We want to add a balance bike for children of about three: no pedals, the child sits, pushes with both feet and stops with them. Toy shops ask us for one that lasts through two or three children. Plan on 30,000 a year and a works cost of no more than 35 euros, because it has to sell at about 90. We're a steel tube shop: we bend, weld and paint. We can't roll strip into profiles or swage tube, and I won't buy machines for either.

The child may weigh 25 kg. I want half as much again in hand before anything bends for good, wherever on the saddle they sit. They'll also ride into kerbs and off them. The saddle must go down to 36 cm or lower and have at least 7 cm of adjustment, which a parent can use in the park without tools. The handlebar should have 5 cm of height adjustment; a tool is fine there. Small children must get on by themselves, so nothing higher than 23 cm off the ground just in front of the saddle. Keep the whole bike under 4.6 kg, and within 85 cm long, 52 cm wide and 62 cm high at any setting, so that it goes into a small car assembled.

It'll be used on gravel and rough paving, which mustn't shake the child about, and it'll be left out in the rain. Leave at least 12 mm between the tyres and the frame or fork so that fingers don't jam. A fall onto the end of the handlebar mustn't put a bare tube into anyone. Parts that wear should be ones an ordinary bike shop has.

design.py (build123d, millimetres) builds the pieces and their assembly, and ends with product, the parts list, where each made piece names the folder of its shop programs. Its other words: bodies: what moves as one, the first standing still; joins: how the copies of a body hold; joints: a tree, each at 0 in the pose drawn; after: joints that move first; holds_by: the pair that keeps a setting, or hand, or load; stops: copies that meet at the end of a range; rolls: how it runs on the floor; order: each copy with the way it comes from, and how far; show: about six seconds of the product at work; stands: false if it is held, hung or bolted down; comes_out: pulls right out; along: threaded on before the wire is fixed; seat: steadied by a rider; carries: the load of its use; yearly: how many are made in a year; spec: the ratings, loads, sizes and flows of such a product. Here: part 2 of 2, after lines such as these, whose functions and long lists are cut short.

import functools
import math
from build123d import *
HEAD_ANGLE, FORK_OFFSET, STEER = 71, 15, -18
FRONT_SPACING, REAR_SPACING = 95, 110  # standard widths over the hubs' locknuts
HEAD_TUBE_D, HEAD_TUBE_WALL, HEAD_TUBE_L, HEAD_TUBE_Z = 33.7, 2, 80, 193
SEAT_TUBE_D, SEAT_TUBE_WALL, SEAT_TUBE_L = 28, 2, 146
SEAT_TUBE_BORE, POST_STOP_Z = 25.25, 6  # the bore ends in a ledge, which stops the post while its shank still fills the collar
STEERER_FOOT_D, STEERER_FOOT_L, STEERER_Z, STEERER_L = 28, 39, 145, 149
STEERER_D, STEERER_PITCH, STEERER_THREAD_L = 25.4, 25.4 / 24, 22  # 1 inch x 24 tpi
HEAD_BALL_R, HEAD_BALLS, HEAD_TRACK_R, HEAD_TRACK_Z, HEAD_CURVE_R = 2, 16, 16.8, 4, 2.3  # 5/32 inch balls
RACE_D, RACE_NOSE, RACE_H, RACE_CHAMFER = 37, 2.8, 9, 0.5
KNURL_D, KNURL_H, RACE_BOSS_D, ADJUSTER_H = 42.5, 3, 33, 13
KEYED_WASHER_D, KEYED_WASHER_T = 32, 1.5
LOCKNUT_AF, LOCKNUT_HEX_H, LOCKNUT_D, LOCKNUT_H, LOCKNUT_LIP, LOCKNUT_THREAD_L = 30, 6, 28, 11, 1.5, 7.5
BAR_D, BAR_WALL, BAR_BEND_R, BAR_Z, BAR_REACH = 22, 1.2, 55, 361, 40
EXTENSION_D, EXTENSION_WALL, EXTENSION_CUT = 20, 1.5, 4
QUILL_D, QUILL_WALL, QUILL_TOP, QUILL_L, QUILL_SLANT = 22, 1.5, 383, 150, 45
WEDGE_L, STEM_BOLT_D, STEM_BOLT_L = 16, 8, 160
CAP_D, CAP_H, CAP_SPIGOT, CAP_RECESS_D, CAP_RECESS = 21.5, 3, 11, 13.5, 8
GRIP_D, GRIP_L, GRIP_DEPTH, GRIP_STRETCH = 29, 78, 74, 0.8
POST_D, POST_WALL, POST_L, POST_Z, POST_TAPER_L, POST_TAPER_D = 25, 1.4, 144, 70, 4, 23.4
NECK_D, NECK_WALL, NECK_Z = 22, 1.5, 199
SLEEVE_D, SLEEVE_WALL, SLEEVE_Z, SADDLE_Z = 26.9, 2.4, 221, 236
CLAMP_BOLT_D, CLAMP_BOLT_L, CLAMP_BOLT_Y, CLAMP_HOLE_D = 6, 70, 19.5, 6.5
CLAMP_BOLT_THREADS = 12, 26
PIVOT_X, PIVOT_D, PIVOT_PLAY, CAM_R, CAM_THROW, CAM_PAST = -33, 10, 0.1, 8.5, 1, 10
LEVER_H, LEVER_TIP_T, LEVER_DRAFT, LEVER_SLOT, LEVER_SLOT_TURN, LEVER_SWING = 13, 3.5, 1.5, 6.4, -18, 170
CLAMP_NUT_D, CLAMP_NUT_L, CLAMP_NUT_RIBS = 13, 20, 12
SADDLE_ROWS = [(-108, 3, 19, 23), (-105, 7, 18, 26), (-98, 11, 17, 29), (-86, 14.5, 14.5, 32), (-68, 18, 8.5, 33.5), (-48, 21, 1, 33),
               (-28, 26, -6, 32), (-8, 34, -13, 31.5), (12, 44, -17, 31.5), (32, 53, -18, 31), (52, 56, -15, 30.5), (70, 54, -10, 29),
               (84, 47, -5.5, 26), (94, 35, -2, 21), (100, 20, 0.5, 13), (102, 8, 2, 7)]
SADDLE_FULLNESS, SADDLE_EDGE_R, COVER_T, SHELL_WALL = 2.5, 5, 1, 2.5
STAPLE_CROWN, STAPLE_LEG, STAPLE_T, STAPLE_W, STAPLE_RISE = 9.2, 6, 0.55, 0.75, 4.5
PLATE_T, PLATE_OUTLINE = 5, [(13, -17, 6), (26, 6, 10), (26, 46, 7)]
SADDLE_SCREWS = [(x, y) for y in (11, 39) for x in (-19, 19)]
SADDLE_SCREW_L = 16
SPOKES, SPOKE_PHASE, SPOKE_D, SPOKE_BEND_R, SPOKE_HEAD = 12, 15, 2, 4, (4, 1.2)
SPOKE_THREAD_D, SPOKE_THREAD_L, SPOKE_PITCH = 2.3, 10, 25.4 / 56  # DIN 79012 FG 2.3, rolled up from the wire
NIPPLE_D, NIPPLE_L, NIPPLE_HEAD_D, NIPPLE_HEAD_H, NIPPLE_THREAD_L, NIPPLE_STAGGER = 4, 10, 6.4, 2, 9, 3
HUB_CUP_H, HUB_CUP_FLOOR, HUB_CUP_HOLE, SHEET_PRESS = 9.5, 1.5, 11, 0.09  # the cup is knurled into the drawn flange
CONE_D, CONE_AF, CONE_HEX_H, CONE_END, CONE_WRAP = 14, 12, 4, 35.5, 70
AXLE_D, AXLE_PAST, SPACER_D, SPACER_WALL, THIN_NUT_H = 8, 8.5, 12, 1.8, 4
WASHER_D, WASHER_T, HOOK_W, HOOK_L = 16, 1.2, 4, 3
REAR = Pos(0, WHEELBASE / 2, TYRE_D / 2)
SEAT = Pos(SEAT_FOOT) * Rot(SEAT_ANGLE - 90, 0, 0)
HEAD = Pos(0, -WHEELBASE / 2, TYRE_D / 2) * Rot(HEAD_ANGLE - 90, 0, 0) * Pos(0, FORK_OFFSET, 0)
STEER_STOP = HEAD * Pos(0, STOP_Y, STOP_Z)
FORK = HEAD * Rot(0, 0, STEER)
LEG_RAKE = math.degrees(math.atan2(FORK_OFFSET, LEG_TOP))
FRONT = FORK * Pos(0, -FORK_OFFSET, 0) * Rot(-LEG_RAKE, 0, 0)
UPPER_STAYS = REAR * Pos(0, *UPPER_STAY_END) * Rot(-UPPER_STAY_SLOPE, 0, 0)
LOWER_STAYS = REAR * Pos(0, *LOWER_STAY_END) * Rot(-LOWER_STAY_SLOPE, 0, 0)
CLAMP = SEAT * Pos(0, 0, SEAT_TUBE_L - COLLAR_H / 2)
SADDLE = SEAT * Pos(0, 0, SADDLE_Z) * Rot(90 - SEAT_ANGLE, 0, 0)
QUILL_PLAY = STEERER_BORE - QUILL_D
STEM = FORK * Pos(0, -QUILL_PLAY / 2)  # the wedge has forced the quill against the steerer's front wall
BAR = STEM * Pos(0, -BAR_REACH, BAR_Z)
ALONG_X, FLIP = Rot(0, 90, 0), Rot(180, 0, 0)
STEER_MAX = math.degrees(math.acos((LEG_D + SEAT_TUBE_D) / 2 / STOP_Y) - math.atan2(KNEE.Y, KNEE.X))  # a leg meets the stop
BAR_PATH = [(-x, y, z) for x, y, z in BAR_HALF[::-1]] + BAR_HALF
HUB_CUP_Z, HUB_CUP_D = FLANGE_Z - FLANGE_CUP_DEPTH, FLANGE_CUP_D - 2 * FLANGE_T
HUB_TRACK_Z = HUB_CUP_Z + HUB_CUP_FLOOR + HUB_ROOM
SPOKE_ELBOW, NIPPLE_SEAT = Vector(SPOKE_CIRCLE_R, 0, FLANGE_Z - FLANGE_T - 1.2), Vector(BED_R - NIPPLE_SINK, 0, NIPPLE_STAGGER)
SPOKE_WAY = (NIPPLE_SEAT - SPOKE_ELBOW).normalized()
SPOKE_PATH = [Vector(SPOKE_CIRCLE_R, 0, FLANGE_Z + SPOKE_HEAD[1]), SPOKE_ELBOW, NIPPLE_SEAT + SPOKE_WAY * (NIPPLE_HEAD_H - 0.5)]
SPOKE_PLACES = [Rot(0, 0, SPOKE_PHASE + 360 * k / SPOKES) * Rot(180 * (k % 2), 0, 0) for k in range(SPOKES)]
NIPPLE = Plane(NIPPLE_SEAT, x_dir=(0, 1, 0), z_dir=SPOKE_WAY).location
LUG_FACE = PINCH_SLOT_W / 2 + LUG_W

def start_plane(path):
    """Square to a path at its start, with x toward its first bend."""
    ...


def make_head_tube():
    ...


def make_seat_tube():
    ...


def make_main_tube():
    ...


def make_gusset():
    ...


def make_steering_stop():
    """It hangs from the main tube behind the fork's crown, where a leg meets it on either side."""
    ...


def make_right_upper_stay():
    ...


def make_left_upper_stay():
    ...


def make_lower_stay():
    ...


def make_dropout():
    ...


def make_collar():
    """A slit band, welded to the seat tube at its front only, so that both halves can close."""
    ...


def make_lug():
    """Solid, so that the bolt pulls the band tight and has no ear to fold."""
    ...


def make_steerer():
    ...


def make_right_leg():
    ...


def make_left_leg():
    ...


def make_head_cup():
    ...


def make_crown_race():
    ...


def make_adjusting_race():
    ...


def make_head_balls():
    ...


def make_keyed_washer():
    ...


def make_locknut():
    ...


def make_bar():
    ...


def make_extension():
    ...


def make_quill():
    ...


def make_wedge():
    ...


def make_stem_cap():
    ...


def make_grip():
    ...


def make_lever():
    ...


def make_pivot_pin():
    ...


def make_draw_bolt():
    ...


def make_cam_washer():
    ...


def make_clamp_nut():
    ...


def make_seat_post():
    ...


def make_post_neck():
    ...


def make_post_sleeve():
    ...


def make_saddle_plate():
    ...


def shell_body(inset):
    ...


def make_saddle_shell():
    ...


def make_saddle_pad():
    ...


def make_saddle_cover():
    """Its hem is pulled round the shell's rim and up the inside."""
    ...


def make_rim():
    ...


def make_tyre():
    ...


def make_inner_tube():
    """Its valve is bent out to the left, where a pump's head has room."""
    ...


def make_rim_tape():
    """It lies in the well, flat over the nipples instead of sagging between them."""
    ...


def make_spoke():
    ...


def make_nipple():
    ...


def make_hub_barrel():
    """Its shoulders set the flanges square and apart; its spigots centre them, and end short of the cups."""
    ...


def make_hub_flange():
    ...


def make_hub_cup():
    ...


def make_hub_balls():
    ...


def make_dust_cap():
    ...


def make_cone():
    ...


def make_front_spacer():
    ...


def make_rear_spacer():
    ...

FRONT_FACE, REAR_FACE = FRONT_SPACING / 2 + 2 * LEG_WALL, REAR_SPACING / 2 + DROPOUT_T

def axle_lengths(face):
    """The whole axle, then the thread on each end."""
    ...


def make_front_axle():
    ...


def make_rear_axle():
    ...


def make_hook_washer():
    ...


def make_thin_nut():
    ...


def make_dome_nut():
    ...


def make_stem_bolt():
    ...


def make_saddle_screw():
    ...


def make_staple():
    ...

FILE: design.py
def on_hem(y, z, side):
    """The place of a staple, which goes through the cover's hem into the shell's wall."""
    at, normal = shell_body(SHELL_WALL + COVER_T).find_intersection_points(Axis((side * 80, y, z), (-side, 0, 0)))[0]
    return SADDLE * Plane(at, x_dir=normal.cross(Vector(0, 0, 1)), z_dir=-normal).location


STAPLES = [on_hem(y, low + STAPLE_RISE, side) for y, _, low, _ in SADDLE_ROWS[6:13:2] for side in (1, -1)]
WHEELS = [axle * ALONG_X * Rot(0, 0, 270) for axle in (FRONT * Rot(90 - HEAD_ANGLE + LEG_RAKE, 0, 0), REAR)]

GRIP_ENDS = [BAR * start_plane(path).location * Pos(0, 0, GRIP_DEPTH) * FLIP for path in (BAR_PATH, BAR_PATH[::-1])]

if __name__ == "__main__":
    hub_ends = [wheel * side for wheel in WHEELS for side in (SPOKE_PLACES[0], SPOKE_PLACES[1])]
    axle_ends = [axle * Rot(0, 0, turn) * ALONG_X * Rot(0, 0, 180) for axle in (FRONT, REAR) for turn in (0, 180)]
    spacings, faces = [FRONT_SPACING] * 2 + [REAR_SPACING] * 2, [FRONT_FACE] * 2 + [REAR_FACE] * 2
    head_ends = [Pos(0, 0, HEAD_TUBE_Z) * FLIP, Pos(0, 0, HEAD_TUBE_Z + HEAD_TUBE_L)]
    quill_foot, bolt_line = STEM * Pos(0, 0, QUILL_TOP - QUILL_L), CLAMP * Pos(0, CLAMP_BOLT_Y)
    lower_stay, dropout, head_cup, head_balls = make_lower_stay(), make_dropout(), make_head_cup(), make_head_balls()
    grip, screw, staple = make_grip(), make_saddle_screw(), make_staple()
    rim, tyre, inner_tube, tape, spoke, nipple = make_rim(), make_tyre(), make_inner_tube(), make_rim_tape(), make_spoke(), make_nipple()
    barrel, flange, hub_cup, hub_balls, dust_cap, cone = make_hub_barrel(), make_hub_flange(), make_hub_cup(), make_hub_balls(), make_dust_cap(), make_cone()
    front_spacer, rear_spacer, thin_nut, washer, dome_nut = make_front_spacer(), make_rear_spacer(), make_thin_nut(), make_hook_washer(), make_dome_nut()
    assembly = Compound(children=[
        SEAT * make_seat_tube(),  # Seat tube-1
        SEAT * make_main_tube(),  # Main tube-1
        SEAT * make_gusset(),  # Gusset-1
        HEAD * Pos(0, 0, HEAD_TUBE_Z) * make_head_tube(),  # Head tube-1
        STEER_STOP * make_steering_stop(),  # Steering stop-1
        UPPER_STAYS * make_right_upper_stay(),  # Right upper stay-1
        UPPER_STAYS * make_left_upper_stay(),  # Left upper stay-1
        *[LOWER_STAYS * Rot(0, turn, 0) * lower_stay for turn in (0, 180)],  # Lower stay
        *[REAR * Plane.YZ.offset(x).location * dropout for x in (REAR_SPACING / 2, -REAR_FACE)],  # Dropout
        CLAMP * make_collar(),  # Collar-1
        *[CLAMP * Rot(0, turn, 0) * make_lug() for turn in (0, 180)],  # Lug
        FORK * Pos(0, 0, STEERER_Z) * make_steerer(),  # Steerer-1
        FRONT * make_right_leg(),  # Right leg-1
        FRONT * make_left_leg(),  # Left leg-1
        *[HEAD * end * head_cup for end in head_ends],  # Head cup
        *[HEAD * end * Pos(0, 0, HEAD_TRACK_Z) * head_balls for end in head_ends],  # Head balls
        FORK * head_ends[0] * make_crown_race(),  # Crown race-1
        FORK * head_ends[1] * make_adjusting_race(),  # Adjusting race-1
        FORK * head_ends[1] * Pos(0, 0, ADJUSTER_H) * make_keyed_washer(),  # Keyed washer-1
        FORK * head_ends[1] * Pos(0, 0, ADJUSTER_H + KEYED_WASHER_T) * Rot(0, 0, 15) * make_locknut(),  # Locknut-1
        quill_foot * make_quill(),  # Quill-1
        quill_foot * Pos(0, QUILL_PLAY, QUILL_PLAY) * make_wedge(),  # Wedge-1
        STEM * Pos(0, 0, QUILL_TOP) * make_stem_cap(),  # Stem cap-1
        STEM * Pos(0, QUILL_PLAY, QUILL_TOP + CAP_H - CAP_RECESS) * make_stem_bolt(),  # Stem bolt-1
        STEM * Pos(0, 0, BAR_Z) * Rot(90, 0, 0) * make_extension(),  # Extension-1
        BAR * make_bar(),  # Bar-1
        *[end * grip for end in GRIP_ENDS],  # Grip
        bolt_line * Pos(PIVOT_X, 0) * make_lever(),  # Lever-1
        bolt_line * Pos(PIVOT_X + PIVOT_PLAY / 2, 0) * make_pivot_pin(),  # Pivot pin-1
        bolt_line * Pos(PIVOT_X - 3.5 + CLAMP_BOLT_L / 2, 0) * ALONG_X * make_draw_bolt(),  # Draw bolt-1
        bolt_line * Pos(-LUG_FACE, 0) * Rot(0, -90, 0) * make_cam_washer(),  # Cam washer-1
        bolt_line * Pos(LUG_FACE, 0) * ALONG_X * make_clamp_nut(),  # Clamp nut-1
        SEAT * Pos(0, 0, POST_Z) * make_seat_post(),  # Seat post-1
        SEAT * Pos(0, 0, NECK_Z) * make_post_neck(),  # Post neck-1
        SEAT * Pos(0, 0, SLEEVE_Z) * make_post_sleeve(),  # Post sleeve-1
        SADDLE * Pos(0, 0, -PLATE_T) * make_saddle_plate(),  # Saddle plate-1
        SADDLE * make_saddle_shell(),  # Saddle shell-1
        SADDLE * make_saddle_pad(),  # Saddle pad-1
        SADDLE * make_saddle_cover(),  # Saddle cover-1
        *[place * staple for place in STAPLES],  # Staple

        *[SADDLE * Pos(x, y, -PLATE_T) * FLIP * screw for x, y in SADDLE_SCREWS],  # Saddle screw
        *[wheel * rim for wheel in WHEELS],  # Rim
        *[wheel * tape for wheel in WHEELS],  # Rim tape
        *[wheel * inner_tube for wheel in WHEELS],  # Inner tube
        *[wheel * tyre for wheel in WHEELS],  # Tyre
        *[wheel * place * spoke for wheel in WHEELS for place in SPOKE_PLACES],  # Spoke
        *[wheel * place * NIPPLE * nipple for wheel in WHEELS for place in SPOKE_PLACES],  # Nipple
        *[wheel * barrel for wheel in WHEELS],  # Hub barrel
        *[end * flange for end in hub_ends],  # Hub flange
        *[end * Pos(0, 0, HUB_CUP_Z) * hub_cup for end in hub_ends],  # Hub cup
        *[end * Pos(0, 0, HUB_TRACK_Z) * hub_balls for end in hub_ends],  # Hub balls
        *[end * Pos(0, 0, HUB_CUP_Z + HUB_CUP_H) * dust_cap for end in hub_ends],  # Dust cap
        FRONT * ALONG_X * make_front_axle(),  # Front axle-1
        REAR * ALONG_X * make_rear_axle(),  # Rear axle-1
        *[end * Pos(0, 0, HUB_TRACK_Z) * cone for end in axle_ends],  # Cone
        *[end * Pos(0, 0, CONE_END) * front_spacer for end in axle_ends[:2]],  # Front spacer
        *[end * Pos(0, 0, CONE_END) * rear_spacer for end in axle_ends[2:]],  # Rear spacer
        *[end * Pos(0, 0, spacing / 2 - THIN_NUT_H) * thin_nut for end, spacing in zip(axle_ends, spacings)],  # Cone locknut
        *[end * Pos(0, 0, face) * washer for end, face in zip(axle_ends, faces)],  # Hook washer
        *[end * Pos(0, 0, face + WASHER_T) * dome_nut for end, face in zip(axle_ends, faces)],  # Axle nut
    ])

BLUE, GREEN, BLACK = "#1424b8 paint", "#9bdc14", "black paint"
S235, DC01, CASE = "mild steel S235", "steel DC01", "case-hardening steel 16MnCr5"

def made(material, finish, *names, **more):
    return {name: {"folder": name.lower().replace(" ", "_"), "material": material, "finish": finish, **more} for name in names}


def thread(male, d, pitch, start, end):
    return [{"male": male, "d": d, "pitch": pitch, "from": start, "to": end}]


def on_z(male, d, pitch, start, end):
    return thread(male, d, pitch, [0, 0, start], [0, 0, end])


def on_ends(d, pitch, length, first, last):
    return on_z(True, d, pitch, -length / 2, first - length / 2) + on_z(True, d, pitch, length / 2 - last, length / 2)


def point(place, x=0, y=0, z=0):
    return list((place * Pos(x, y, z)).position)


def way(place, x, y, z):
    return list((Vector(point(place, x, y, z)) - place.position).normalized())


def copies(name, first, count):
    return [f"{name}-{first + k}" for k in range(count)]


def put(names, place, direction, travel):
    return {"put": [names] if isinstance(names, str) else names, "from": way(place, *direction), "travel": travel}


UP, DOWN, AHEAD, BACK, LEFT, RIGHT = (0, 0, 1), (0, 0, -1), (0, -1, 0), (0, 1, 0), (1, 0, 0), (-1, 0, 0)


def wheel_copies(n):
    once = [f"{name}-{n}" for name in ("Rim", "Rim tape", "Inner tube", "Tyre", "Hub barrel")]
    pairs = [copy for name in ("Hub flange", "Hub cup", "Hub balls", "Dust cap") for copy in copies(name, 2 * n - 1, 2)]
    return once + pairs + [copy for name in ("Spoke", "Nipple") for copy in copies(name, SPOKES * (n - 1) + 1, SPOKES)]


def wheel_joins(n):
    """The flanges are projection welded on the barrel's shoulders, in electrodes that hold them in line and their holes half a pitch apart."""
    ends = [[[f"Hub flange-{k}", f"Hub barrel-{n}", "weld"], [f"Hub cup-{k}", f"Hub flange-{k}", "press"], [f"Dust cap-{k}", f"Hub cup-{k}", "press"]] for k in (2 * n - 1, 2 * n)]
    return ends[0] + ends[1]


def lace(spoke, place, swing=58):
    """A spoke is pushed through its flange and swung out about its elbow."""
    centre = SPOKE_ELBOW + (SPOKE_BEND_R, 0, SPOKE_BEND_R * math.tan(math.acos(-SPOKE_WAY.Z) / 2))
    return {**put(spoke, place, -SPOKE_WAY.rotate(Axis.Y, swing), 70), "turn": {"at": point(place, *centre), "axis": way(place, *BACK), "angle": swing}}


def wheel_steps(n, name):
    wheel, first = WHEELS[n - 1], SPOKES * (n - 1) + 1

    def both(piece, travel, start=2 * n - 1):
        return [put(f"{piece}-{start + k}", wheel, direction, travel) for k, direction in enumerate((UP, DOWN))]

    return [{"put": [f"Hub barrel-{n}"]}, *both("Hub flange", 20), *both("Hub cup", 20),
            *[lace(f"Spoke-{first + k}", wheel * place) for k, place in enumerate(SPOKE_PLACES)], put(f"Rim-{n}", wheel, UP, 60),
            *[put(f"Nipple-{first + k}", wheel * place * NIPPLE, UP, 25) for k, place in enumerate(SPOKE_PLACES)],
            *[{"put": [f"{piece}-{n}"], "in_place": "opened"} for piece in ("Rim tape", "Inner tube", "Tyre")],  # stretched and levered over the rim
            *both("Hub balls", 20), *both("Dust cap", 15), put(f"{name} axle-1", wheel, UP, 120),
            *both("Cone", 50), *both(f"{name} spacer", 40, 1), *both("Cone locknut", 25)]


def axle_steps(n, place):
    return [put(f"{piece}-{2 * n - 1 + k}", place, direction, 20) for piece in ("Hook washer", "Axle nut") for k, direction in enumerate((LEFT, RIGHT))]


BAR_DROP = HEAD_TUBE_Z + HEAD_TUBE_L + ADJUSTER_H + KEYED_WASHER_T + LOCKNUT_H - BAR_Z + EXTENSION_D / 2
STAYS = ["Left upper stay-1", "Right upper stay-1", "Lower stay-1", "Lower stay-2"]

product = {
    "name": "Balance bike",
    "yearly": 30000,
    "pieces": {
        **made("structural steel S355", BLUE, "Seat tube", "Steering stop", "Right upper stay", "Left upper stay", "Lower stay"),
        **made(S235, BLUE, "Main tube", "Head tube", "Dropout", "Collar", "Lug", "Right leg", "Left leg"),
        **made(DC01, BLUE, "Gusset"),
        **made(S235, BLUE, "Steerer", threads=on_z(True, STEERER_D, STEERER_PITCH, STEERER_L - STEERER_THREAD_L, STEERER_L)),
        **made(CASE, "blackened steel", "Head cup", "Crown race", "Hub cup"),
        **made(CASE, "blackened steel", "Adjusting race", threads=on_z(False, STEERER_D, STEERER_PITCH, RACE_NOSE, ADJUSTER_H)),
        **made(CASE, "blackened steel", "Cone", threads=on_z(False, AXLE_D, 1.25, -1, CONE_END - HUB_TRACK_Z)),
        **made("cold-heading steel C10C", BLACK, "Locknut", threads=on_z(False, STEERER_D, STEERER_PITCH, 0, LOCKNUT_THREAD_L)),
        **made("cold-heading steel C10C", "zinc steel", "Stem cap"),
        **made(S235, BLACK, "Quill", "Extension", "Bar", "Seat post", "Post neck", "Post sleeve", "Saddle plate", "Hub barrel", "Front spacer", "Rear spacer"),
        **made(DC01, BLACK, "Keyed washer", "Hub flange", "Dust cap", "Hook washer"),
        **made(S235, "zinc steel", "Wedge"),
        **made("TPE", GREEN + " plastic", "Grip"),
        **made("aluminium A380", BLACK, "Lever"),
        **made(S235, "zinc steel", "Pivot pin", threads=thread(False, CLAMP_BOLT_D, 1, [-PIVOT_D / 2, 0, 0], [PIVOT_D / 2, 0, 0])),
        **made("steel C45", "zinc steel", "Draw bolt", threads=on_ends(CLAMP_BOLT_D, 1, CLAMP_BOLT_L, *CLAMP_BOLT_THREADS)),
        **made("acetal (POM)", "black plastic", "Cam washer"),
        **made("aluminium 6061-T6", BLACK, "Clamp nut", threads=on_z(False, CLAMP_BOLT_D, 1, 0, CLAMP_NUT_L)),
        **made("PP", "black plastic", "Saddle shell"),
        **made("foam", "grey plastic", "Saddle pad"),
        **made("PVC", "#202020 plastic", "Saddle cover", set=True, flexible=True),
        **made("aluminium 6061-T4", GREEN + " paint", "Rim"),
        **made("spring steel", BLACK, "Spoke", flexible=True,
               threads=thread(True, SPOKE_THREAD_D, SPOKE_PITCH, list(SPOKE_PATH[2]), list(Vector(SPOKE_PATH[2]) - SPOKE_WAY * SPOKE_THREAD_L))),
        **made("steel C45", "blackened steel", "Front axle", threads=on_ends(AXLE_D, 1.25, *axle_lengths(FRONT_FACE))),
        **made("steel C45", "blackened steel", "Rear axle", threads=on_ends(AXLE_D, 1.25, *axle_lengths(REAR_FACE))),
        "Head balls": {"bought": "headset ball retainer, 16 balls of 5/32 inch", "material": "bearing steel 100Cr6", "finish": "steel", "grams": 6},
        "Hub balls": {"bought": "hub ball retainer, 7 balls of 3/16 inch", "material": "bearing steel 100Cr6", "finish": "steel", "grams": 4},
        "Tyre": {"bought": "pneumatic tyre 10 x 1.75 (47-152), 2.5 bar", "material": "rubber", "finish": "black rubber", "grams": 270},
        "Inner tube": {"bought": "inner tube 10 x 1.75 with 90 degree bent Schrader valve and cap", "material": "rubber", "finish": "black rubber", "grams": 75},
        "Rim tape": {"bought": "rubber rim tape, 10 inch", "material": "rubber", "finish": "black rubber", "grams": 9},
        "Nipple": {"bought": "spoke nipple 2 mm x 12, 56 tpi", "material": "brass C260", "finish": "nickel", "grams": 1,
                   "threads": on_z(False, SPOKE_THREAD_D, SPOKE_PITCH, NIPPLE_HEAD_H - NIPPLE_THREAD_L, NIPPLE_HEAD_H)},
        "Stem bolt": {"bought": f"ISO4762 M8x{STEM_BOLT_L}", "finish": "zinc steel"},
        "Saddle screw": {"bought": f"TAPPING 4.2x{SADDLE_SCREW_L}", "finish": "zinc steel"},
        "Staple": {"bought": "staple 71/6, crown 9.2 x leg 6, upholstery", "material": "zinc steel", "finish": "zinc steel", "grams": 0.063},
        "Cone locknut": {"bought": "ISO4035 M8", "finish": BLACK},
        "Axle nut": {"bought": "DIN1587 M8", "finish": BLACK},
    },
    "bodies": {  # the ball rings, which go round at half speed, count with their cups
        "frame": ["Seat tube-1"],
        "fork": [*(f"{name}-1" for name in ("Steerer", "Right leg", "Left leg", "Crown race", "Adjusting race", "Keyed washer", "Locknut", "Front axle")),
                 *(copy for name in ("Cone", "Front spacer", "Cone locknut", "Hook washer", "Axle nut") for copy in copies(name, 1, 2))],
        "handlebar": ["Quill-1", "Wedge-1", "Stem cap-1", "Stem bolt-1", "Extension-1", "Bar-1", "Grip-1", "Grip-2"],
        "front wheel": wheel_copies(1),
        "rear wheel": wheel_copies(2),
        "lever": ["Lever-1"],
        "saddle": ["Seat post-1", "Post neck-1", "Post sleeve-1", "Saddle plate-1", "Saddle shell-1", "Saddle pad-1", "Saddle cover-1",
                   *copies("Staple", 1, len(STAPLES)), *copies("Saddle screw", 1, 4)],
    },
    "joins": [  # each rim is also butt welded to itself, which isn't listed
        *[[a, b, "weld"] for a, b in [
            ("Main tube-1", "Seat tube-1"), ("Head tube-1", "Main tube-1"), ("Steering stop-1", "Main tube-1"), ("Gusset-1", "Main tube-1"), ("Gusset-1", "Seat tube-1"), ("Collar-1", "Seat tube-1"),
            ("Lug-1", "Collar-1"), ("Lug-2", "Collar-1"),
            *zip(STAYS, ["Seat tube-1"] * 2 + ["Main tube-1"] * 2), *zip(STAYS, copies("Dropout", 1, 2) * 2),
            ("Right leg-1", "Steerer-1"), ("Left leg-1", "Steerer-1"), ("Extension-1", "Quill-1"), ("Bar-1", "Extension-1"),
            ("Post neck-1", "Seat post-1"), ("Post sleeve-1", "Post neck-1"), ("Saddle plate-1", "Post sleeve-1")]],
        ["Head cup-1", "Head tube-1", "press"], ["Head cup-2", "Head tube-1", "press"], ["Crown race-1", "Steerer-1", "press"],
        ["Draw bolt-1", "Pivot pin-1", "glue"],  # screwed in with thread-locking compound
        ["Grip-1", "Bar-1", "press"], ["Grip-2", "Bar-1", "press"],
        ["Saddle pad-1", "Saddle shell-1", "overmould"], ["Saddle cover-1", "Saddle pad-1", "glue"],
        *wheel_joins(1), *wheel_joins(2),
    ],
    "joints": [  # bar and saddle run until they come out; in use, their marks of least insertion stay hidden
        {"name": "steer", "type": "hinge", "on": "frame", "moves": "fork", "at": point(HEAD, z=HEAD_TUBE_Z), "axis": way(HEAD, *UP),
         "range": [-STEER_MAX - STEER, STEER_MAX - STEER], "holds_by": "hand"},
        # The stem bolt is slackened first and tightened after; its turn is no joint here
        {"name": "bar", "type": "turn-slide", "on": "fork", "moves": "handlebar", "at": point(FORK, z=BAR_Z), "axis": way(FORK, *UP),
         "range": [BAR_DROP, STEERER_Z + STEERER_L - QUILL_TOP + QUILL_L + WEDGE_L], "comes_out": True, "holds_by": ["Quill-1", "Steerer-1"]},
        {"name": "front wheel", "type": "hinge", "on": "fork", "moves": "front wheel", "at": point(FRONT), "axis": way(FRONT, *LEFT)},
        {"name": "rear wheel", "type": "hinge", "on": "frame", "moves": "rear wheel", "at": point(REAR), "axis": LEFT},
        # The clamp nut sets the cam's preload while the lever is open; its turn is no joint here
        {"name": "lever", "type": "hinge", "on": "frame", "moves": "lever", "at": point(CLAMP, PIVOT_X, CLAMP_BOLT_Y), "axis": way(CLAMP, *DOWN),
         "range": [0, LEVER_SWING], "holds_by": ["Lever-1", "Cam washer-1"]},
        # Tube and post have their free sizes; the shut lever closes the one on the other
        {"name": "saddle", "type": "turn-slide", "on": "frame", "moves": "saddle", "at": point(CLAMP), "axis": way(SEAT, *UP),
         "range": [POST_STOP_Z - POST_Z, SEAT_TUBE_L - POST_Z], "after": {"lever": LEVER_SWING}, "comes_out": True, "holds_by": ["Seat tube-1", "Seat post-1"]},
    ],
    "stops": [{"joint": "steer", "at": -STEER_MAX - STEER, "between": ["Right leg-1", "Steering stop-1"]},
              {"joint": "steer", "at": STEER_MAX - STEER, "between": ["Left leg-1", "Steering stop-1"]},
              {"joint": "lever", "at": 0, "between": ["Lever-1", "Collar-1"]}, {"joint": "lever", "at": LEVER_SWING, "between": ["Lever-1", "Draw bolt-1"]},
              {"joint": "bar.slide", "at": BAR_DROP, "between": ["Extension-1", "Locknut-1"]},
              {"joint": "saddle.slide", "at": POST_STOP_Z - POST_Z, "between": ["Seat post-1", "Seat tube-1"]}],
    "rolls": {"along": AHEAD, "wheels": [["front wheel", "Tyre-1"], ["rear wheel", "Tyre-2"]]},
    "seat": "Saddle cover-1",
    "stands": False,
    "carries": [{"on": ["Saddle cover-1"], "newtons": 250}],  # a rider of 25 kg
    "spec": {"size": [750, 470, 550], "grams": 4200},
    "order": [
        {"put": ["Seat tube-1"]}, put("Main tube-1", SEAT, AHEAD, 30), put("Head tube-1", HEAD, AHEAD, 30), put("Steering stop-1", HEAD, DOWN, 30), put("Gusset-1", SEAT, UP, 40),
        put(STAYS[0], UPPER_STAYS, (1, 1, 0), 30), put(STAYS[1], UPPER_STAYS, (-1, 1, 0), 30), put(STAYS[2], REAR, LEFT, 30), put(STAYS[3], REAR, RIGHT, 30),
        put(copies("Dropout", 1, 2), REAR, BACK, 30), put("Collar-1", SEAT, UP, 30), put(copies("Lug", 1, 2), SEAT, BACK, 20),
        put("Head cup-1", HEAD, DOWN, 20), put("Head cup-2", HEAD, UP, 20),
        {"group": "fork", "steps": [{"put": ["Steerer-1"]}, put("Left leg-1", FORK, LEFT, 30), put("Right leg-1", FORK, RIGHT, 30), put("Crown race-1", FORK, UP, 120)]},
        put("Head balls-1", HEAD, DOWN, 20), put("@fork", HEAD, DOWN, 130),
        *[put(name, HEAD, UP, 30) for name in ("Head balls-2", "Adjusting race-1", "Keyed washer-1", "Locknut-1")],
        {"group": "front wheel", "steps": wheel_steps(1, "Front")}, put("@front wheel", FRONT, DOWN, 150), *axle_steps(1, FRONT),
        {"group": "rear wheel", "steps": wheel_steps(2, "Rear")}, put("@rear wheel", REAR, BACK, 150), *axle_steps(2, REAR),
        {"group": "handlebar", "steps": [
            {"put": ["Quill-1"]}, put("Extension-1", FORK, AHEAD, 20), put("Bar-1", FORK, AHEAD, 20),
            *[put(f"Grip-{k + 1}", end, UP, GRIP_L) for k, end in enumerate(GRIP_ENDS)],
            put("Stem cap-1", FORK, UP, 20), put("Wedge-1", FORK, DOWN, 30), put("Stem bolt-1", FORK, UP, STEM_BOLT_L + 10)]},
        put("@handlebar", FORK, UP, 100),
        {"group": "lever", "steps": [{"put": ["Lever-1"]}, put("Pivot pin-1", CLAMP, UP, 20), put("Draw bolt-1", CLAMP, LEFT, 20), put("Cam washer-1", CLAMP, LEFT, 70)]},
        put("@lever", CLAMP, RIGHT, 70), put("Clamp nut-1", CLAMP, LEFT, 25),
        {"group": "post", "steps": [{"put": ["Seat post-1"]}, put("Post neck-1", SEAT, UP, 25), put("Post sleeve-1", SEAT, UP, 20), put("Saddle plate-1", SADDLE, UP, 20)]},
        {"group": "saddle", "steps": [{"put": ["Saddle shell-1"]}, put("Saddle pad-1", SADDLE, UP, 50), put("Saddle cover-1", SADDLE, UP, 70),
                                      *[put(f"Staple-{k + 1}", place, UP, 8) for k, place in enumerate(STAPLES)],
                                      put("@post", SADDLE, DOWN, 40), put(copies("Saddle screw", 1, 4), SADDLE, DOWN, 30)]},
        put("@saddle", SEAT, UP, 90),
    ],
    "show": [{"move": {"lever": LEVER_SWING}, "seconds": 0.7}, {"move": {"saddle.slide": -50}, "seconds": 0.9}, {"move": {"lever": 0}, "seconds": 0.6},
             {"move": {"steer": -STEER + 30}, "seconds": 0.8}, {"move": {"steer": -STEER}, "seconds": 0.6}, {"move": {"roll": 800}, "seconds": 2.6}],
}
